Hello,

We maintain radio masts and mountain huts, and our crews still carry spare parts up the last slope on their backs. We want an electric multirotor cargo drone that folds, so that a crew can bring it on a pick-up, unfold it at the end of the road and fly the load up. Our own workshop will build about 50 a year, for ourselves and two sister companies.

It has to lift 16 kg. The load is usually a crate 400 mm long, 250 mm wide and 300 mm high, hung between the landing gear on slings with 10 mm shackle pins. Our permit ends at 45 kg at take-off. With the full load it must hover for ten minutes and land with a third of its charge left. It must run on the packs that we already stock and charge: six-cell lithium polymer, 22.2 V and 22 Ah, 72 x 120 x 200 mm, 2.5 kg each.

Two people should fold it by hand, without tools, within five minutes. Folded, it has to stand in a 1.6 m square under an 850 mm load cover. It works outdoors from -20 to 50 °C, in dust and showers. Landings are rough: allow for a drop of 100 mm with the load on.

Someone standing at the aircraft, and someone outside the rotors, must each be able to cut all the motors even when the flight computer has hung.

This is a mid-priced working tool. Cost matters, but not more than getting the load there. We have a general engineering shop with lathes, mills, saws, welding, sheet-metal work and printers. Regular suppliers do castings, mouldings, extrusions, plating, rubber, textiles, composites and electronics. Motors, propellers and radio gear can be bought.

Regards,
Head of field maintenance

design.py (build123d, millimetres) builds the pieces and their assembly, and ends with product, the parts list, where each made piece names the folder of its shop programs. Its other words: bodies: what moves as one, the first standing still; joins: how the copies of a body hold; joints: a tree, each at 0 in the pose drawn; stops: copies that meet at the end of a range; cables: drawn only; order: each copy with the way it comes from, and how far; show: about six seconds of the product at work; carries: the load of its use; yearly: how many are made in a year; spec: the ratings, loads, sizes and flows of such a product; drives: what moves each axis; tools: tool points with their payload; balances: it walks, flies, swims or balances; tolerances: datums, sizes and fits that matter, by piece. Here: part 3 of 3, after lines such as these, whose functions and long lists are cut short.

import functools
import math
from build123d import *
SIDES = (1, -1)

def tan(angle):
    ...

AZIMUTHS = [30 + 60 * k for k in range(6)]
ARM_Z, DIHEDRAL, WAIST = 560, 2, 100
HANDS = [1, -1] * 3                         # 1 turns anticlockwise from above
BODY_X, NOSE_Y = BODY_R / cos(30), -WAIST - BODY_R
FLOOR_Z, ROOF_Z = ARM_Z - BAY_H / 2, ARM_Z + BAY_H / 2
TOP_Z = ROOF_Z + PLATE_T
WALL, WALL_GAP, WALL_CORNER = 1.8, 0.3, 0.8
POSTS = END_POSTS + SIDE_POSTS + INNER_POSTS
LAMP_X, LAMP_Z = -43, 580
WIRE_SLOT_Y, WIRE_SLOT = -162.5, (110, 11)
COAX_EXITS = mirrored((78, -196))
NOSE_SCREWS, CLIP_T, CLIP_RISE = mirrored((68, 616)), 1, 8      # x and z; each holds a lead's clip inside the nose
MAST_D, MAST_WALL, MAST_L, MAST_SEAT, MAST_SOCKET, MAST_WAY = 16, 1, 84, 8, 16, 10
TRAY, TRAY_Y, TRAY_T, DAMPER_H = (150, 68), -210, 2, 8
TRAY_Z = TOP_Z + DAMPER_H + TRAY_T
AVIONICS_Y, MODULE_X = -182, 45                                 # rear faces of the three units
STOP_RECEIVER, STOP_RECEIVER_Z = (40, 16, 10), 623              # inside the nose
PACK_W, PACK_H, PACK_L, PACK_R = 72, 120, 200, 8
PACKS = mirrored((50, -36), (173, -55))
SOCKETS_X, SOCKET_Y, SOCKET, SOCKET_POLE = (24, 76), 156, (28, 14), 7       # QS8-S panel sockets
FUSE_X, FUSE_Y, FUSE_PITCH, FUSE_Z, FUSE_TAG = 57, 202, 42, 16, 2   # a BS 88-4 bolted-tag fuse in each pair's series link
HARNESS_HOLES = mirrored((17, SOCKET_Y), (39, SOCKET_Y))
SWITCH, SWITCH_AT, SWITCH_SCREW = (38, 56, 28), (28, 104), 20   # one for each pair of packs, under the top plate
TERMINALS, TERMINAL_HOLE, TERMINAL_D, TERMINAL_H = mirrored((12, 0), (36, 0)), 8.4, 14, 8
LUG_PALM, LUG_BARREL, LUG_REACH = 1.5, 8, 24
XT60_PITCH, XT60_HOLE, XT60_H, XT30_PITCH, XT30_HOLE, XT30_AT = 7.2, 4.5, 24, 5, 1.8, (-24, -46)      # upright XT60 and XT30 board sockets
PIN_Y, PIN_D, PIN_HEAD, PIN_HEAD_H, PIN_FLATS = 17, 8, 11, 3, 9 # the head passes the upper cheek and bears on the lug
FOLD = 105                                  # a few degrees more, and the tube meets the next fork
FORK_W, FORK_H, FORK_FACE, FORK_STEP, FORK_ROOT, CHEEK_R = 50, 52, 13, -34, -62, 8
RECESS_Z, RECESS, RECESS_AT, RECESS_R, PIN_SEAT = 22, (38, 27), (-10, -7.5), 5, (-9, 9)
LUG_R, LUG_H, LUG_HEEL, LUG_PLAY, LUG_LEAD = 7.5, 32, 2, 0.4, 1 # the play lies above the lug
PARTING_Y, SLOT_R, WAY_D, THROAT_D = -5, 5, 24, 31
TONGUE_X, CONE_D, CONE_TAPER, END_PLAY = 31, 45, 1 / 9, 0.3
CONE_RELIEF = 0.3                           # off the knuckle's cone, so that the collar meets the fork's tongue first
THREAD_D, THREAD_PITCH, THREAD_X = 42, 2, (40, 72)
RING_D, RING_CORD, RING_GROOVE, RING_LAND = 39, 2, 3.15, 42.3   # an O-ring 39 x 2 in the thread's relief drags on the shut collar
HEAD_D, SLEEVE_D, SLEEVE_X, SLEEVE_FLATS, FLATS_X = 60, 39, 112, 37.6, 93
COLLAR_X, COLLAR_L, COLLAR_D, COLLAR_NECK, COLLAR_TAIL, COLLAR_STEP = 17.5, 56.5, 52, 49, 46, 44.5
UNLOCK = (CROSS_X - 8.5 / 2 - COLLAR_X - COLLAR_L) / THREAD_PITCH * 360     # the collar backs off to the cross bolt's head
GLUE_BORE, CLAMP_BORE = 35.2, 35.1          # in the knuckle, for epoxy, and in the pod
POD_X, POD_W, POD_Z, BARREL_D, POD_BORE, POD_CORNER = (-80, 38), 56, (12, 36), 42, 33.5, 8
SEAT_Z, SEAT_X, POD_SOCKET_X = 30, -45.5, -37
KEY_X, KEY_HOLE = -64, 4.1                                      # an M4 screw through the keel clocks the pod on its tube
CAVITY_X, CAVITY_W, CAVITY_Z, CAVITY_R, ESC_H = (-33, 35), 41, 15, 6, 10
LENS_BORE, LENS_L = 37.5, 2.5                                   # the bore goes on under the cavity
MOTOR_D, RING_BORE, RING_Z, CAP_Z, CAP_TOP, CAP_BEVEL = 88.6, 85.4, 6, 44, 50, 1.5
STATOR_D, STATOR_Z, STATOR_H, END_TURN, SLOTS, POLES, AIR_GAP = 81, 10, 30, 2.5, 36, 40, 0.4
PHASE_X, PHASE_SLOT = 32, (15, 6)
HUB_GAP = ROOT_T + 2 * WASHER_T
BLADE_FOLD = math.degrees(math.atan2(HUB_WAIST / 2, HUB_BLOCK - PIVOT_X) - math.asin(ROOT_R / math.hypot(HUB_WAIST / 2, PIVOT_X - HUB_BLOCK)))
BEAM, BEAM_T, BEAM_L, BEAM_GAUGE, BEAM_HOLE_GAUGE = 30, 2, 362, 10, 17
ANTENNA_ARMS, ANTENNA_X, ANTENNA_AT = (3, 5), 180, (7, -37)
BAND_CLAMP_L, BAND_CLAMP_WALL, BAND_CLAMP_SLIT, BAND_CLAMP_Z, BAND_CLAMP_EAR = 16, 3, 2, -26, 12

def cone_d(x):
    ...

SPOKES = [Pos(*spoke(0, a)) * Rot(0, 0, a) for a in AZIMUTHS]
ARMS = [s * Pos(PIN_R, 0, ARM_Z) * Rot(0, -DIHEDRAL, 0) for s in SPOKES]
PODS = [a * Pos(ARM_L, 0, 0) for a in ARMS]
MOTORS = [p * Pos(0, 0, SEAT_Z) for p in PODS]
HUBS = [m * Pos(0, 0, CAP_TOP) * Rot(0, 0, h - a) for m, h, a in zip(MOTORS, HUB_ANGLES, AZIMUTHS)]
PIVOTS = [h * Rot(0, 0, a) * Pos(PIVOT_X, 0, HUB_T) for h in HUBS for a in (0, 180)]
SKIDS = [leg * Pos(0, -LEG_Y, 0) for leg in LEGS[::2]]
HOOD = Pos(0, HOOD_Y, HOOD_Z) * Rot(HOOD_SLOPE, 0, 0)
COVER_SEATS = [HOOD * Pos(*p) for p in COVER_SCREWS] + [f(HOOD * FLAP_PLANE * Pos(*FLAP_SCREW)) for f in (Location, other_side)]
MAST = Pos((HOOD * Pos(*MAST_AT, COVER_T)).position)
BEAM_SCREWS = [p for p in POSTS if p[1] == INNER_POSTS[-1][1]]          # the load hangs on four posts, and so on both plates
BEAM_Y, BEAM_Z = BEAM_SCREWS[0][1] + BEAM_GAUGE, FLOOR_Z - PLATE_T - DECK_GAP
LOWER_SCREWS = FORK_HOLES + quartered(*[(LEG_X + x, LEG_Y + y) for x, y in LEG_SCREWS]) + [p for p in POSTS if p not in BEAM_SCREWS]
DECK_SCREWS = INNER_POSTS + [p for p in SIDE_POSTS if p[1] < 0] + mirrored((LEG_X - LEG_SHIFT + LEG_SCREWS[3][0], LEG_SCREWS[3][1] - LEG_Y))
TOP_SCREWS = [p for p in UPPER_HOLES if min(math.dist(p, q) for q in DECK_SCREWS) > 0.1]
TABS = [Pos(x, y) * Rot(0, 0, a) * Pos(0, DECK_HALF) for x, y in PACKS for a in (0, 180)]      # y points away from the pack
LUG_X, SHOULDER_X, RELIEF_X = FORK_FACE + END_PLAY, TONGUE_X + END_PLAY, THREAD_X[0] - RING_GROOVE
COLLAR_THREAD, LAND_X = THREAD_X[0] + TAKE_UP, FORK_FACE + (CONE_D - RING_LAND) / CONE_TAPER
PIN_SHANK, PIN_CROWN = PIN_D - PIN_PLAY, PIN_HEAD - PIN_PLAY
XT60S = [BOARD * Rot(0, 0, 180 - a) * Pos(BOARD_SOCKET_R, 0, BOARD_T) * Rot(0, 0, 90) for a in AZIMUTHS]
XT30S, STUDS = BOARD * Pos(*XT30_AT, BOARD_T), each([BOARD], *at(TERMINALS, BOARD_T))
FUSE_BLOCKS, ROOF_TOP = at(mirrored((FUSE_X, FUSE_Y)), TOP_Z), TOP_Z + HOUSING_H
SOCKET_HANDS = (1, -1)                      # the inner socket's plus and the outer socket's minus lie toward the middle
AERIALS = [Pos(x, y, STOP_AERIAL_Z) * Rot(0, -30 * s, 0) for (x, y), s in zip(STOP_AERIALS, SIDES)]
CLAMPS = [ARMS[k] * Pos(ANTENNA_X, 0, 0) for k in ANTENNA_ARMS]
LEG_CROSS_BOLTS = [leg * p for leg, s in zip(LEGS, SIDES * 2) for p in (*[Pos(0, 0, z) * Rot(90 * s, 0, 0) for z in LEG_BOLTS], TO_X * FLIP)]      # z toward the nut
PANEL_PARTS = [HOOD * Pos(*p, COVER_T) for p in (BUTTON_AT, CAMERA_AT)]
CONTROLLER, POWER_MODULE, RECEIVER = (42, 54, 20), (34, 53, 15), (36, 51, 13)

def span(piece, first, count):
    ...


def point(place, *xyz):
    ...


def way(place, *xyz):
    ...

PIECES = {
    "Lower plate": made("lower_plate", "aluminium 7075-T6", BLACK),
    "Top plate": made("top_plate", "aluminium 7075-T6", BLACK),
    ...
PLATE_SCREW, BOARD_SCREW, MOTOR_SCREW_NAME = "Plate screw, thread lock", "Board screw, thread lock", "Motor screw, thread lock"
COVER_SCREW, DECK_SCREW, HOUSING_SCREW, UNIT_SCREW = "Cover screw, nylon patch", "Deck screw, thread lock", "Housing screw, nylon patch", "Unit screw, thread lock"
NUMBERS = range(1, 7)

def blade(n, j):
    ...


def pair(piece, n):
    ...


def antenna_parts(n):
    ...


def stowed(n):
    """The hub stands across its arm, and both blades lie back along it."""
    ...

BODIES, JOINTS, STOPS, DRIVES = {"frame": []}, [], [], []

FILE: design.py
JOINS = [
    *[[c, "Top plate-1" if k < 6 else "Lower plate-1", "press"] for k, c in enumerate(span("Clinch nut", 1, 12))],
    *[[c, "Lower plate-1" if k < 2 else "Top plate-1", "snap"] for k, c in enumerate(span("Grommet", 1, 6))],
    ["Slot grommet-1", "Top plate-1", "snap"],
    # The inserts are set with heat
    *[[c, host, "press"] for c, host in zip(span("Insert", 1, 22), ["Nose wall-1"] * 2 + ["Bulkhead-1"] * 2 + ["Nose wall-1"] * 2 + ["Plug housing-1"] * 16)],
    *[[c, host, "press"] for k, host in enumerate(span("Hinge fork", 1, 6) + span("Leg socket", 1, 4), 1) for c in pair("Dowel", k)],
    ["Mast-1", "Mast foot-1", "glue"], ["GNSS receiver-1", "Mast-1", "glue"],
    # The status lamp, the stop receiver and the three units on the tray stick on foam tape, and peel off
    ["Status lamp-1", "Nose wall-1", "glue"], ["Stop receiver-1", "Nose wall-1", "glue"],
    *[[c, "Controller tray-1", "glue"] for c in ("Flight controller-1", "Power module-1", "Radio receiver-1")],
    *[[c, "Distribution board-1", "solder"] for c in span("Motor socket", 1, 6) + span("Battery terminal", 1, 4) + ["Avionics socket-1"]],
    *[[f"Terminal boot-{k}", f"Battery terminal-{k}", "clamp"] for k in range(1, 5)],
    *[[c, "Battery deck-1", "glue"] for c in span("Pack pad", 1, 8) + span("Tab pad", 1, 8)],
    # The pack straps close by hook and loop, and the cable ties by their ratchets
    *[[f"Pack strap-{k + 1}", other, "tie"] for k in range(12) for other in (f"Battery pack-{k // 3 + 1}", "Battery deck-1")],
    *[[f"Cable tie-{k + 1}", other, "tie"] for k in range(6) for other in (f"Leg tube-{k // 3 + 2}", f"Cargo strap-{k // 3 + 1}")],
    *[[f"{piece}-{k + 1}", f"Skid tube-{k // 2 + 1}", how] for k in range(4) for piece, how in (("Skid foam", "glue"), ("Skid plug", "press"))],
    *[[f"Antenna clamp-{k + 1}", f"Arm tube-{arm + 1}", "clamp"] for k, arm in enumerate(ANTENNA_ARMS)],
]
for n, arm, hub in zip(NUMBERS, ARMS, HUBS):
    ahead = n % 6 + 1
    BODIES[f"arm {n}"] = [*[f"{p}-{n}" for p in ("Hinge knuckle", "Collar ring", "Arm tube", "Tube strut", "Cross bolt", "Locknut M5", "Motor pod", "Pod key screw, thread lock",
                                                 "Speed controller", "Tip lamp", "Motor stator", "Motor winding")],
                          *pair("Pod clamp screw, thread lock", n), *span(MOTOR_SCREW_NAME, 4 * n - 3, 4), *antenna_parts(n)]
    BODIES[f"collar {n}"] = [f"Lock collar-{n}"]
    BODIES[f"rotor {n}"] = [f"Motor rotor-{n}", f"Propeller hub-{n}", *span(MOTOR_SCREW_NAME, 4 * n + 21, 4)]
    JOINS += [[f"Tube strut-{n}", f"Arm tube-{n}", "glue"], [f"Arm tube-{n}", f"Hinge knuckle-{n}", "glue"], [f"Motor pod-{n}", f"Arm tube-{n}", "clamp"],
              # The speed controller is bedded in heat-conducting adhesive
              [f"Speed controller-{n}", f"Motor pod-{n}", "glue"], [f"Tip lamp-{n}", f"Motor pod-{n}", "glue"]]

    JOINTS += [
        # The collar locks the open arm; at any other angle the disc springs hold it, by squeezing the lug between the pin's head and the lower cheek
        {"name": f"fold {n}", "type": "hinge", "on": "frame", "moves": f"arm {n}", "at": point(arm, 0, PIN_Y, 0), "axis": way(arm, 0, 0, 1), "range": [0, FOLD],
         "holds_by": [f"Lock collar-{n}", f"Hinge fork-{n}"],
         "after": {**stowed(n), **stowed(ahead), **stowed(ahead % 6 + 1), f"lock {n}": UNLOCK, f"lock {ahead}": UNLOCK, f"fold {ahead}": 55}},
        {"name": f"lock {n}", "type": "screw", "on": f"arm {n}", "moves": f"collar {n}", "at": point(arm, COLLAR_X, 0, 0), "axis": way(arm, 1, 0, 0), "pitch": THREAD_PITCH, "range": [0, UNLOCK],
         "holds_by": [f"Collar ring-{n}", f"Lock collar-{n}"]},             # thread, cone and ring are greased
        {"name": f"rotor {n}", "type": "hinge", "on": f"arm {n}", "moves": f"rotor {n}", "at": point(hub, 0, 0, -CAP_TOP / 2), "axis": way(hub, 0, 0, HANDS[n - 1])}]
    STOPS += [{"joint": f"fold {n}", "at": end, "between": [f"Hinge knuckle-{n}", f"Hinge fork-{n}"]} for end in (0, FOLD)]
    STOPS += [{"joint": f"lock {n}", "at": UNLOCK, "between": [f"Lock collar-{n}", f"Cross bolt-{n}"]}]
    DRIVES += [{"joint": f"rotor {n}", "by": [f"Motor stator-{n}", f"Motor rotor-{n}"], "rated": 4.05, "peak": 5.24, "speed": 3828 * 6, "brake": False}]
    for j, letter in enumerate("ab", 1):
        pivot = PIVOTS[2 * n - 3 + j]
        BODIES[f"blade {n}{letter}"] = [blade(n, j)]
        # Friction holds a blade only at rest; in flight its own pull holds it straight
        JOINTS += [{"name": f"blade {n}{letter}", "type": "hinge", "on": f"rotor {n}", "moves": f"blade {n}{letter}", "at": point(pivot, 0, 0, HUB_GAP / 2), "axis": way(pivot, 0, 0, 1),
                    "range": [-BLADE_FOLD, BLADE_FOLD], "holds_by": [f"Propeller hub-{n}", blade(n, j)]}]
        STOPS += [{"joint": f"blade {n}{letter}", "at": s * BLADE_FOLD, "between": [blade(n, j), f"Propeller hub-{n}"]} for s in SIDES]

# ---------------------------------------------------------------- order of assembly
# The leads have no steps of their own: each arm's are drawn through with its pod, and get their plug once they are through the fork
WORLD, ABOVE, BELOW = Location(), [0, 0, 1], [0, 0, -1]


def put(what, come=None, travel=0):
    return {"put": [what] if isinstance(what, str) else what, **({"from": come, "travel": travel} if come else {})}


def group(name, steps, come, travel):
    return [{"group": name, "steps": steps}, put("@" + name, come, travel)]


def leg_steps(side):
    skid, legs = SKIDS[side - 1], (2 * side - 1, 2 * side)

    def bolts(*numbers):
        return [step for k in numbers for step in (put(f"Leg bolt-{k}", way(LEG_CROSS_BOLTS[k - 1], 0, 0, -1), 45), put(f"Locknut M5-{6 + k}", way(LEG_CROSS_BOLTS[k - 1], 0, 0, 1), 14))]

    steps = [put(f"Skid tube-{side}"), *[put(f"Skid tee-{n}", way(skid, 0, s, 0), 260) for n, s in zip(legs, SIDES)], put(pair("Leg tube", side), way(skid, 0, 0, 1), 65),
             *bolts(*[3 * n - k for n in legs for k in (0, 2)]),
             *[put(f"{p}-{n}", way(skid, 0, s, 0), far) for p, far in (("Skid foam", 150), ("Skid plug", 20)) for n, s in zip(legs, SIDES)]]
    return [*group(f"legs {side}", steps, way(skid, 0, 0, -1), 120), *bolts(*[3 * n - 1 for n in legs]),
            put(f"Cargo strap-{side}", way(skid, 1, 0, 0), 90), {"put": span("Cable tie", 3 * side - 2, 3), "in_place": "tied"}]


def arm_steps(n):
    arm = ARMS[n - 1]
    out, left, right, up, down = (way(arm, *v) for v in ((1, 0, 0), (0, 1, 0), (0, -1, 0), (0, 0, 1), (0, 0, -1)))
    motor = [f"Motor {p}-{n}" for p in ("stator", "winding", "rotor")]
    pod = [put(f"Motor pod-{n}"), put(f"Speed controller-{n}", up, 50), put(f"Tip lamp-{n}", out, 10), put(motor, up, 20), put(span(MOTOR_SCREW_NAME, 4 * n - 3, 4), down, 70)]
    antenna = [put(c, come, far) for c, (come, far) in zip(antenna_parts(n), ((out, 450), (left, 30), (right, 12), (way(arm, -1, 0, 0), 30), (out, 15), (out, 15)))]
    tube = [put(f"Arm tube-{n}"), put(f"Tube strut-{n}", way(arm, -1, 0, 0), 60)]
    steps = [put(f"Hinge knuckle-{n}"), put(f"Collar ring-{n}", out, 80), put(f"Lock collar-{n}", out, 105), *group(f"tube {n}", tube, out, 70),
             put(f"Cross bolt-{n}", up, 55), put(f"Locknut M5-{n}", down, 12), *antenna,
             *group(f"pod {n}", pod, out, 50), put(f"Pod key screw, thread lock-{n}", down, 15), put(pair("Pod clamp screw, thread lock", n), left, 45)]
    return [*group(f"arm {n}", steps, out, 50), put(f"Hinge pin-{n}", up, 65), put(f"Disc spring pair-{n}", down, 15), put(f"Locknut M6-{n}", down, 15)]


def propeller_steps(n):
    up = way(ARMS[n - 1], 0, 0, 1)
    return [put([f"Propeller hub-{n}", blade(n, 1), blade(n, 2)], up, 30), put(span(MOTOR_SCREW_NAME, 4 * n + 21, 4), up, 30)]


def dowelled(piece, n, pins, travel):
    """A fork or leg socket gets its two dowels, and is set into the lower plate."""
    return group(f"{piece.lower()} {n}", [put(f"{piece}-{n}"), put(pair("Dowel", pins), BELOW, 10)], ABOVE, travel)


HOOD_UP, HOOD_DOWN = way(HOOD, 0, 0, 1), way(HOOD, 0, 0, -1)
SEAT_UP = [way(s, 0, 0, 1) for s in COVER_SEATS]
ORDER = [
    put("Lower plate-1"), put(span("Clinch nut", 7, 6), ABOVE, 8), put(span("Grommet", 1, 2), BELOW, 10),
    *[step for n in range(1, 5) for step in dowelled("Leg socket", n, 6 + n, 10)], put(span(PLATE_SCREW, 25, 16), BELOW, 15),
    *leg_steps(1), *leg_steps(2),
    *[step for n in NUMBERS for step in dowelled("Hinge fork", n, n, 70)], put(span(PLATE_SCREW, 1, 24), BELOW, 15),
    put(span("Plate post", 1, len(POSTS)), ABOVE, 70), put(span(PLATE_SCREW, 41, len(POSTS) - len(BEAM_SCREWS)), BELOW, 560),
    put(span("Tail wall", 1, 2) + span("Side wall", 1, 4), ABOVE, 70),
    *group("nose", [put("Nose wall-1"), *[put(f"Insert-{k}", SEAT_UP[k - 1], 10) for k in (1, 2, 5, 6)], put("Status lamp-1", [0, -1, 0], 10),
                    put(span("Nose screw", 1, 2), [0, -1, 0], 12), put(span("Lead clip", 1, 2), [0, 1, 0], 12), put(span("Locknut M3", 7, 2), [0, 1, 0], 12)], ABOVE, 80),
    {"group": "top", "steps": [put("Top plate-1"), put(span("Clinch nut", 1, 6), BELOW, 8), put(span("Grommet", 3, 4) + ["Slot grommet-1"], ABOVE, 10),
                               put(span("Fuse block", 1, 2), ABOVE, 10), put(span(UNIT_SCREW, 5, 4), BELOW, 12),
                               *group("plugs", [put("Plug housing-1"), put(span("Insert", 7, 4), BELOW, 10), put(span("Insert", 11, 12), ABOVE, 10),
                                                put(span("Battery socket", 1, 4), ABOVE, 25), put(span(HOUSING_SCREW, 1, 8), ABOVE, 12)], ABOVE, 35),
                               put(span(COVER_SCREW, 7, 4), BELOW, 12), put(span("Main fuse", 1, 2), ABOVE, 60),
                               {"put": span("Cable lug", 5, 4), "path": [[0, 0, 12], [0, 9, 0], [0, 0, 40]]}, put(span("Locknut M6", 7, 4), ABOVE, 50),
                               put("Fuse lid-1", ABOVE, 10), put(span(HOUSING_SCREW, 9, 4), ABOVE, 12)]},
    {"put": ["@top"], "path": [[0, 0, 2], [0, 110, 0], [0, 0, 80]]},
    put(span(PLATE_SCREW, len(LOWER_SCREWS) + 1, len(TOP_SCREWS)), ABOVE, 90),
    {"put": span("Battery switch", 1, 2), "path": [[0, 0, -4], [0, -SWITCH_AT[1], 0], [0, 0, -600]]}, put(span(UNIT_SCREW, 1, 4), ABOVE, 90),
    put(span("Board spacer", 1, 6), BELOW, 600), put(span(BOARD_SCREW, 5, 6), ABOVE, 90),
    *group("board", [put("Distribution board-1"), put(span("Battery terminal", 1, 4), BELOW, 10), put(span("Motor socket", 1, 6) + ["Avionics socket-1"], BELOW, 10)], BELOW, 600),
    *[put(c, BELOW, 600) for c in (span(BOARD_SCREW, 11, 6), span("Cable lug", 1, 4), span("Terminal screw, thread lock", 1, 4), span("Terminal boot", 1, 4))],
    *group("bulkhead", [put("Bulkhead-1"), put(span("Insert", 3, 2), HOOD_UP, 10)], ABOVE, 20), put(span(COVER_SCREW, 11, 2), ABOVE, 90),
    put(span("Tray damper", 1, 4), ABOVE, 10),
    *group("avionics", [put("Controller tray-1"), put(["Flight controller-1", "Power module-1", "Radio receiver-1"], ABOVE, 10)], ABOVE, 75), put(span(BOARD_SCREW, 1, 4), ABOVE, 12),
    {"put": ["Stop receiver-1"], "path": [[0, 11, 0], [0, 0, 60]]}, put(span("Stop antenna", 1, 2), BELOW, 60),
    *[step for n in NUMBERS for step in arm_steps(n)],
    *[put(c, BELOW, 600) for c in (span("Motor plug", 1, 6) + ["Avionics plug-1"], span("Spacer", len(DECK_SCREWS) + 1, 4))],
    put("Cargo beam-1", BELOW, 560), put(span("Beam screw, thread lock", 1, 4), BELOW, 560),
    {"put": ["Hatch-1"], "path": [[0, 80, 0], [0, 0, -560]]}, put(span("Hatch screw, nylon patch", 1, 6), BELOW, 560),
    put(span("Spacer", 1, len(DECK_SCREWS)), ABOVE, 10),
    *group("deck", [put("Battery deck-1"), put(span("Pack pad", 1, 8), ABOVE, 30), *[put(f"Tab pad-{k}", way(tab, 0, -1, 0), 10) for k, tab in enumerate(TABS, 1)]], ABOVE, 90),
    put(span(DECK_SCREW, 1, len(DECK_SCREWS)), ABOVE, 25),
    put("Cover gasket-1", HOOD_UP, 80),
    *group("cover", [put("Cover-1"), put(["Stop button-1", "Camera-1"], HOOD_UP, 20), put(span("Panel nut", 1, 2), HOOD_DOWN, 16),
                     put("Mast foot-1", HOOD_UP, 10), put(span("Mast screw", 1, 4), HOOD_UP, 15), put(span("Locknut M3", 1, 4), HOOD_DOWN, 10),
                     put("Mast-1", ABOVE, 25), put("GNSS receiver-1", ABOVE, 15)], HOOD_UP, 80),
    *[put(f"{COVER_SCREW}-{k}", SEAT_UP[k - 1], 12) for k in NUMBERS],
    put(span("Battery pack", 1, 4), ABOVE, 80), {"put": span("Pack strap", 1, 12), "in_place": "tied"}, put(span("Battery plug", 1, 4), ABOVE, 70),
    *[step for n in NUMBERS for step in propeller_steps(n)],
]


# ---------------------------------------------------------------- cables
def cable(d, finish, *corners):
    """Straight runs from corner to corner (body, point), joined by bends of a little over three diameters."""
    spots = [Vector(*p) for _, p in corners]
    runs = [(b - a).normalized() for a, b in zip(spots, spots[1:])]
    through = [(corners[0][0], spots[0], runs[0])]
    for (body, _), spot, before, after in zip(corners[1:], spots[1:], runs, runs[1:]):
        reach = 3.3 * d * tan(before.get_angle(after) / 2)
        through += [(body, spot - before * reach, before), (body, spot + after * reach, after)] if reach > 1 else [(body, spot, (before + after).normalized())]
    through.append((corners[-1][0], spots[-1], runs[-1]))
    return {"d": d, "finish": finish, "through": [[body, [round(v, 2) for v in p], [round(v, 4) for v in w]] for body, p, w in through]}


def on(body, place, *points):
    return [(body, point(place, *p)) for p in points]


def fixed(*points):
    return on("frame", WORLD, *points)


RED, DARK, GREY = "red rubber", "black rubber", "grey rubber"
PORT_Z, DUCT_Z, KERB_Z, LEAD_Y = TRAY_Z + 7, ROOF_Z - 8, FLOOR_Z + 6, 9.5
WAVE, WAVE_H = 26, 32                       # the slack that a folding arm draws out
CABLES = []
for n, azimuth, place, socket, arm, pod, port in zip(NUMBERS, AZIMUTHS, SPOKES, XT60S, ARMS, PODS, (9, 3, -9, -15, -3, 15)):
    body = f"arm {n}"

    def through_arm(side, z):
        """Through fork and knuckle, past the strut, and along the tube to the speed controller."""
        return (on("frame", arm, (-50, side * 6, z), (-20, side * 6, z)) + on(body, arm, (40, side * 6, z), (85, side * LEAD_Y, z), (SLEEVE_X + 5, side * LEAD_Y, z))
                + on(body, pod, (-18, side * 6, z)))

    for colour, s in ((RED, 1), (DARK, -1)):                    # down from the plug, a wave of slack for the fold, and up into the fork
        x, y, z = point(socket, s * XT60_PITCH / 2, 0, XT60_H)
        lane = socket.position.X + math.copysign(XT60_PITCH / 2, x - socket.position.X)
        wave = [(lane if k else x, y + math.copysign(k * WAVE, y), KERB_Z + WAVE_H * (k == 2)) for k in range(4)]
        CABLES += [cable(5, colour, *fixed((x, y, z), *wave), *on("frame", place, (88, -s * 6, KERB_Z), (116, -s * 6, ARM_Z)), *through_arm(-s, 3))]
    aft = {90: fixed((port, 84, DUCT_Z)), 30: fixed((port, 30, DUCT_Z), (56, 66, DUCT_Z)), 150: fixed((port, 30, DUCT_Z), (-56, 66, DUCT_Z))}.get(azimuth, [])
    turn_in = on("frame", place, (66, -6, DUCT_Z)) if azimuth < 180 else []
    CABLES += [cable(2.4, GREY, *fixed((port, AVIONICS_Y, PORT_Z), (port, WIRE_SLOT_Y, PORT_Z), (port, WIRE_SLOT_Y, DUCT_Z)), *aft, *turn_in,
                     *on("frame", place, (88, 0, DUCT_Z - 6), (116, 0, ARM_Z - 14)), *through_arm(1, -3))]
    CABLES += [cable(4, DARK, *on(body, pod, (PHASE_X, y, CAVITY_Z + ESC_H), (PHASE_X, y, SEAT_Z + STATOR_Z - END_TURN))) for y in (-4.2, 0, 4.2)]
    CABLES += [cable(1.4, colour, *on(body, pod, (18, y, 0), (POD_X[1] - LENS_L, y, 0))) for colour, y in ((RED, 2), (DARK, -2))]

SOCKET_FOOT, PLUG_TOP, LUG_Z, HARNESS_Z = ROOF_TOP - 18, ROOF_TOP + 26.5, point(STUDS[0], 0, 0, TERMINAL_H + LUG_BARREL / 2)[2], ROOF_Z - 23
SWITCH_FRONT, SWITCH_REAR = (SWITCH_AT[1] - s * SWITCH[1] / 2 for s in SIDES)
LINK_Z = TOP_Z + FUSE_Z + FUSE_TAG + LUG_BARREL / 2
for s in SIDES:
    def lead(d, colour, *run):
        return cable(d, colour, *fixed(*[(s * x, y, z) for x, y, z in run]))

    for socket_x, hand, colour, (hole_x, _), (lug_x, lug_y), (pack_x, pack_y) in zip(SOCKETS_X, SOCKET_HANDS, (RED, DARK), HARNESS_HOLES[::2], TERMINALS[::2], PACKS[::2]):
        feed, link, stud = socket_x - SOCKET_POLE, socket_x + SOCKET_POLE, FUSE_X - hand * FUSE_PITCH / 2
        rear, z = pack_y + PACK_L / 2, PLUG_TOP + 22
        CABLES += [lead(5.6, RED, (link, SOCKET_Y, SOCKET_FOOT), (link, SOCKET_Y, LINK_Z), (stud, FUSE_Y - LUG_REACH, LINK_Z)),
                   lead(5.6, colour, (feed, SOCKET_Y, SOCKET_FOOT), (feed, SOCKET_Y, SOCKET_FOOT - 12), (hole_x, SOCKET_Y, TOP_Z + 16), (hole_x, SOCKET_Y, HARNESS_Z), (hole_x, SWITCH_REAR, HARNESS_Z)),
                   lead(5.6, colour, (hole_x, SWITCH_FRONT, HARNESS_Z), (hole_x, SWITCH_FRONT - 10, HARNESS_Z), (lug_x, lug_y + LUG_REACH + 10, LUG_Z), (lug_x, lug_y + LUG_REACH, LUG_Z))]
        CABLES += [lead(5.6, shade, (pack_x + pole, rear, z), (pack_x + pole, rear + 20, z), (socket_x + pole, SOCKET_Y, z), (socket_x + pole, SOCKET_Y, PLUG_TOP))
                   for shade, pole in ((RED, -hand * SOCKET_POLE), (DARK, hand * SOCKET_POLE))]
    # From the stop receiver: the enable loop of this side's battery switch, and an antenna; their ways inside
    side, loop_x, (exit_x, exit_y), (clip_x, clip_z) = STOP_RECEIVER[0] / 2, SWITCH_AT[0], COAX_EXITS[0], NOSE_SCREWS[0]
    clip_y = NOSE_Y + WALL + 2 * CLIP_T
    CABLES += [lead(2, GREY, (side, NOSE_Y + 7, 618), (loop_x, NOSE_Y + 7, 618), (loop_x, NOSE_Y + 7, TOP_Z + 5), (loop_x, WIRE_SLOT_Y, TOP_Z + 5), (loop_x, WIRE_SLOT_Y, 567),
                    (loop_x, -120, 567), (loop_x, -90, DUCT_Z + 4), (loop_x, SWITCH_FRONT, DUCT_Z + 4)),
               cable(1.8, DARK, *fixed(*[(s * x, y, z) for x, y, z in ((side, clip_y, clip_z + CLIP_RISE), (clip_x + 15, clip_y, clip_z + CLIP_RISE), (clip_x + 15, -172, 616), (52, WIRE_SLOT_Y, 612),
                                                                       (52, WIRE_SLOT_Y, 556), (exit_x + 1.6, exit_y - 1, 556), (exit_x + 1.6, exit_y - 1, 505), (120, -210, 500))]),
                     *on("frame", AERIALS[s < 0], (0, 0, 25), (0, 0, 0)))]

for colour, s, port in zip((RED, DARK), SIDES, (MODULE_X - 8, MODULE_X - 3)):
    x, y, z = point(XT30S, s * XT30_PITCH / 2, 0, 16)
    CABLES += [cable(2, colour, *fixed((x, y, z), (x, y, z - 12), (port, WIRE_SLOT_Y, z - 12), (port, WIRE_SLOT_Y, PORT_Z), (port, AVIONICS_Y, PORT_Z)))]
for a, b in ((MODULE_X - 8, 14), (-14, 8 - MODULE_X)):
    start, end = (AVIONICS_Y - size[1] for size in ((POWER_MODULE, CONTROLLER) if a > 0 else (CONTROLLER, RECEIVER)))
    CABLES += [cable(2, GREY, *fixed((a, start, PORT_Z), (a, NOSE_Y + 15, PORT_Z), (b, NOSE_Y + 15, PORT_Z), (b, end, PORT_Z)))]
CABLES += [
    cable(3, DARK, *on("frame", MAST, (0, 0, MAST_SEAT + MAST_L + 2)), *fixed((0, MAST.position.Y, TRAY_Z + CONTROLLER[2]))),
    cable(2, GREY, *on("frame", PANEL_PARTS[0], (0, 0, -14), (0, 0, -22)), *fixed((34, NOSE_Y + 8, STOP_RECEIVER_Z + 4), (STOP_RECEIVER[0] / 2, NOSE_Y + 8, STOP_RECEIVER_Z + 4))),
    cable(2, GREY, *on("frame", PANEL_PARTS[1], (0, 0, -9), (0, 0, -13)), *fixed((-40, TRAY_Y - 10, TRAY_Z + 21), (-40, TRAY_Y - 10, TRAY_Z + RECEIVER[2]))),
    cable(2, GREY, *fixed((-19, AVIONICS_Y, PORT_Z), (-22, WIRE_SLOT_Y, PORT_Z), (-22, WIRE_SLOT_Y, LAMP_Z), (LAMP_X, NOSE_Y + 40, LAMP_Z), (LAMP_X, NOSE_Y, LAMP_Z))),
]
for clamp, k, (x, y), port in zip(CLAMPS, ANTENNA_ARMS, COAX_EXITS[::-1], (-MODULE_X - 3, -MODULE_X + 9)):
    CABLES += [cable(2.5, DARK, *fixed((port, AVIONICS_Y, PORT_Z), (port, WIRE_SLOT_Y, PORT_Z), (port, WIRE_SLOT_Y, 548), (x - math.copysign(1, x), y, 548), (x - math.copysign(1, x), y, 490)),
                     *on("frame", ARMS[k], (-20, 0, -92)), *on(f"arm {k + 1}", clamp, (-130, 7, -96), (-80, 7, -76), (-45, *ANTENNA_AT), (-BAND_CLAMP_L / 2 - 14, *ANTENNA_AT)))]

STOW = {joint: value for n in NUMBERS for joint, value in {**stowed(n), f"lock {n}": UNLOCK}.items()}
SHOW = [{"move": STOW, "seconds": 0.8}, {"move": {f"fold {n}": FOLD - 10 for n in NUMBERS}, "seconds": 1}, {"move": {f"fold {n}": 0 for n in NUMBERS}, "seconds": 1},
        {"move": dict.fromkeys(STOW, 0), "seconds": 0.8}, {"move": {f"rotor {n}": 2880 for n in NUMBERS}, "seconds": 2.8, "steady": True}]
PEAK_THRUST = 172                           # newtons that one arm is built for; a rotor gives 74 in hover, and 140 at its top speed


def cone_band(start, end, relief=0.0):
    """Each of the lock's three cones is gauged at its middle."""
    x = (start + end) / 2
    return {"at": [x, 0, 0], "d": round(cone_d(x) - relief, 2), "size": [-0.05, 0.05]}


product = {
    "name": "Folding cargo hexacopter drone",
    "yearly": 50,
    "pieces": PIECES,
    "bodies": BODIES,
    "joins": JOINS,
    "joints": JOINTS,
    "stops": STOPS,
    "drives": DRIVES,
    "tools": [{"on": "Cargo beam-1", "at": [0, BEAM_Y - BEAM_T / 2, BEAM_Z - BEAM + 4], "payload_kg": 16}],
    "balances": True,                       # it flies; on the ground it stands on its skids without power
    "carries": [{"on": ["Cargo beam-1"], "newtons": 160}],
    # Rails. 44.4 V (50.4 V full): four 22.2 V packs, two in series by a link with a 200 A fuse in the plug housing, and two such pairs in parallel; 124 A in hover, 346 A at most.
    #   Each pair reaches its two board terminals through QS8-S plugs, 8 AWG leads and a battery switch (150 A, 300 A peak); the plugs isolate it for service.
    #   Each speed controller (40 A, 80 A peak, set to hold its motor to 5.24 N m; 21 A in hover, 38 A when four rotors carry all, 58 A at full throttle) takes a 60 A fuse on the board, an XT60 and two 12 AWG leads in braided sleeves
    #   through fork, knuckle and tube. It feeds its motor's three phases by 12 AWG leads and, from its 5 V output, its tip lamp.
    #   The power module takes the fused XT30 (1 A).
    # 5 V, 5 A: from the power module to the flight controller, and from there by multi-core leads to the radio receiver, GNSS receiver and status lamp.
    # 12 V standby, 0.1 A: from the battery switches to the stop receiver, in the four-core leads of their enable loops.
    # Stop: each switch conducts only while its loop is shut, through one contact of the stop button and one of the stop receiver. Either cuts the supply of all six drives,
    #   without the flight controller: the button for work on the aircraft, the receiver's two hand senders while the rotors turn. A lost link leaves the contacts as they are.
    #   The motors are armed by radio alone.
    # Signals: one throttle lead from the flight controller to each speed controller; the camera and both blade antennas go to the radio receiver.
    # The motors have no brakes or encoders: the speed controllers read each rotor's angle from its windings.
    "cables": CABLES,
    "order": ORDER,
    "show": SHOW,
    "tolerances": {
        "Hinge fork": {"general": "ISO 2768-mK", "features": [
            {"at": [0, PIN_Y, RECESS_Z - 3], "d": PIN_HEAD, "size": "H7"}, {"at": [0, PIN_Y, 3 - RECESS_Z], "d": PIN_D, "size": "H7"},
            *[{"at": [0, PIN_Y - 8, z], "place": 0.05} for z in (-LUG_H / 2, LUG_H / 2 + LUG_PLAY)],
            {"at": [TONGUE_X - 8, PARTING_Y, 16], "place": 0.03}, cone_band(FORK_FACE, TONGUE_X)]},
        "Hinge knuckle": {"general": "ISO 2768-mK", "features": [
            {"at": [0, PIN_Y, 0], "d": PIN_D, "size": "H7"}, *[{"at": [8, PIN_Y, s * LUG_H / 2], "place": 0.05} for s in SIDES],
            {"at": [TONGUE_X - 8, PARTING_Y, 16], "place": 0.03}, cone_band(LUG_X, RELIEF_X, CONE_RELIEF),
            {"at": [FLATS_X - 10, GLUE_BORE / 2, 0], "size": "H9"}, {"at": [THREAD_X[0] - 1, RING_D / 2, 0], "size": "h9"}]},
        "Lock collar": {"general": "ISO 2768-mK", "features": [cone_band(COLLAR_X, LAND_X), {"at": [THREAD_X[0], RING_LAND / 2, 0], "size": "H9"}]},
        "Hinge pin": {"general": "ISO 2768-mK", "features": [{"at": [PIN_SHANK / 2, 0, -LUG_H / 2], "size": "js7", "ra": 0.8}, {"at": [PIN_CROWN / 2, 0, 3], "size": "js7", "ra": 0.8}]},
        "Motor pod": {"general": "ISO 2768-mK", "features": [{"at": [KEY_X + 8, CLAMP_BORE / 2, 0], "size": "H8"}]}},
    # Watts, hours and rpm are those of a hover with the rated load.
    "spec": {"grams": 28900, "volts": 44.4, "watts": 5500, "run_hours": 0.17, "celsius": [-20, 50], "use": "outdoor", "rpm": 2785,
             "loads": [{"on": "Motor stator-1", "newtons": PEAK_THRUST, "way": way(MOTORS[0], 0, 0, 1), "at": point(MOTORS[0], 0, 0, 0)}]},
}
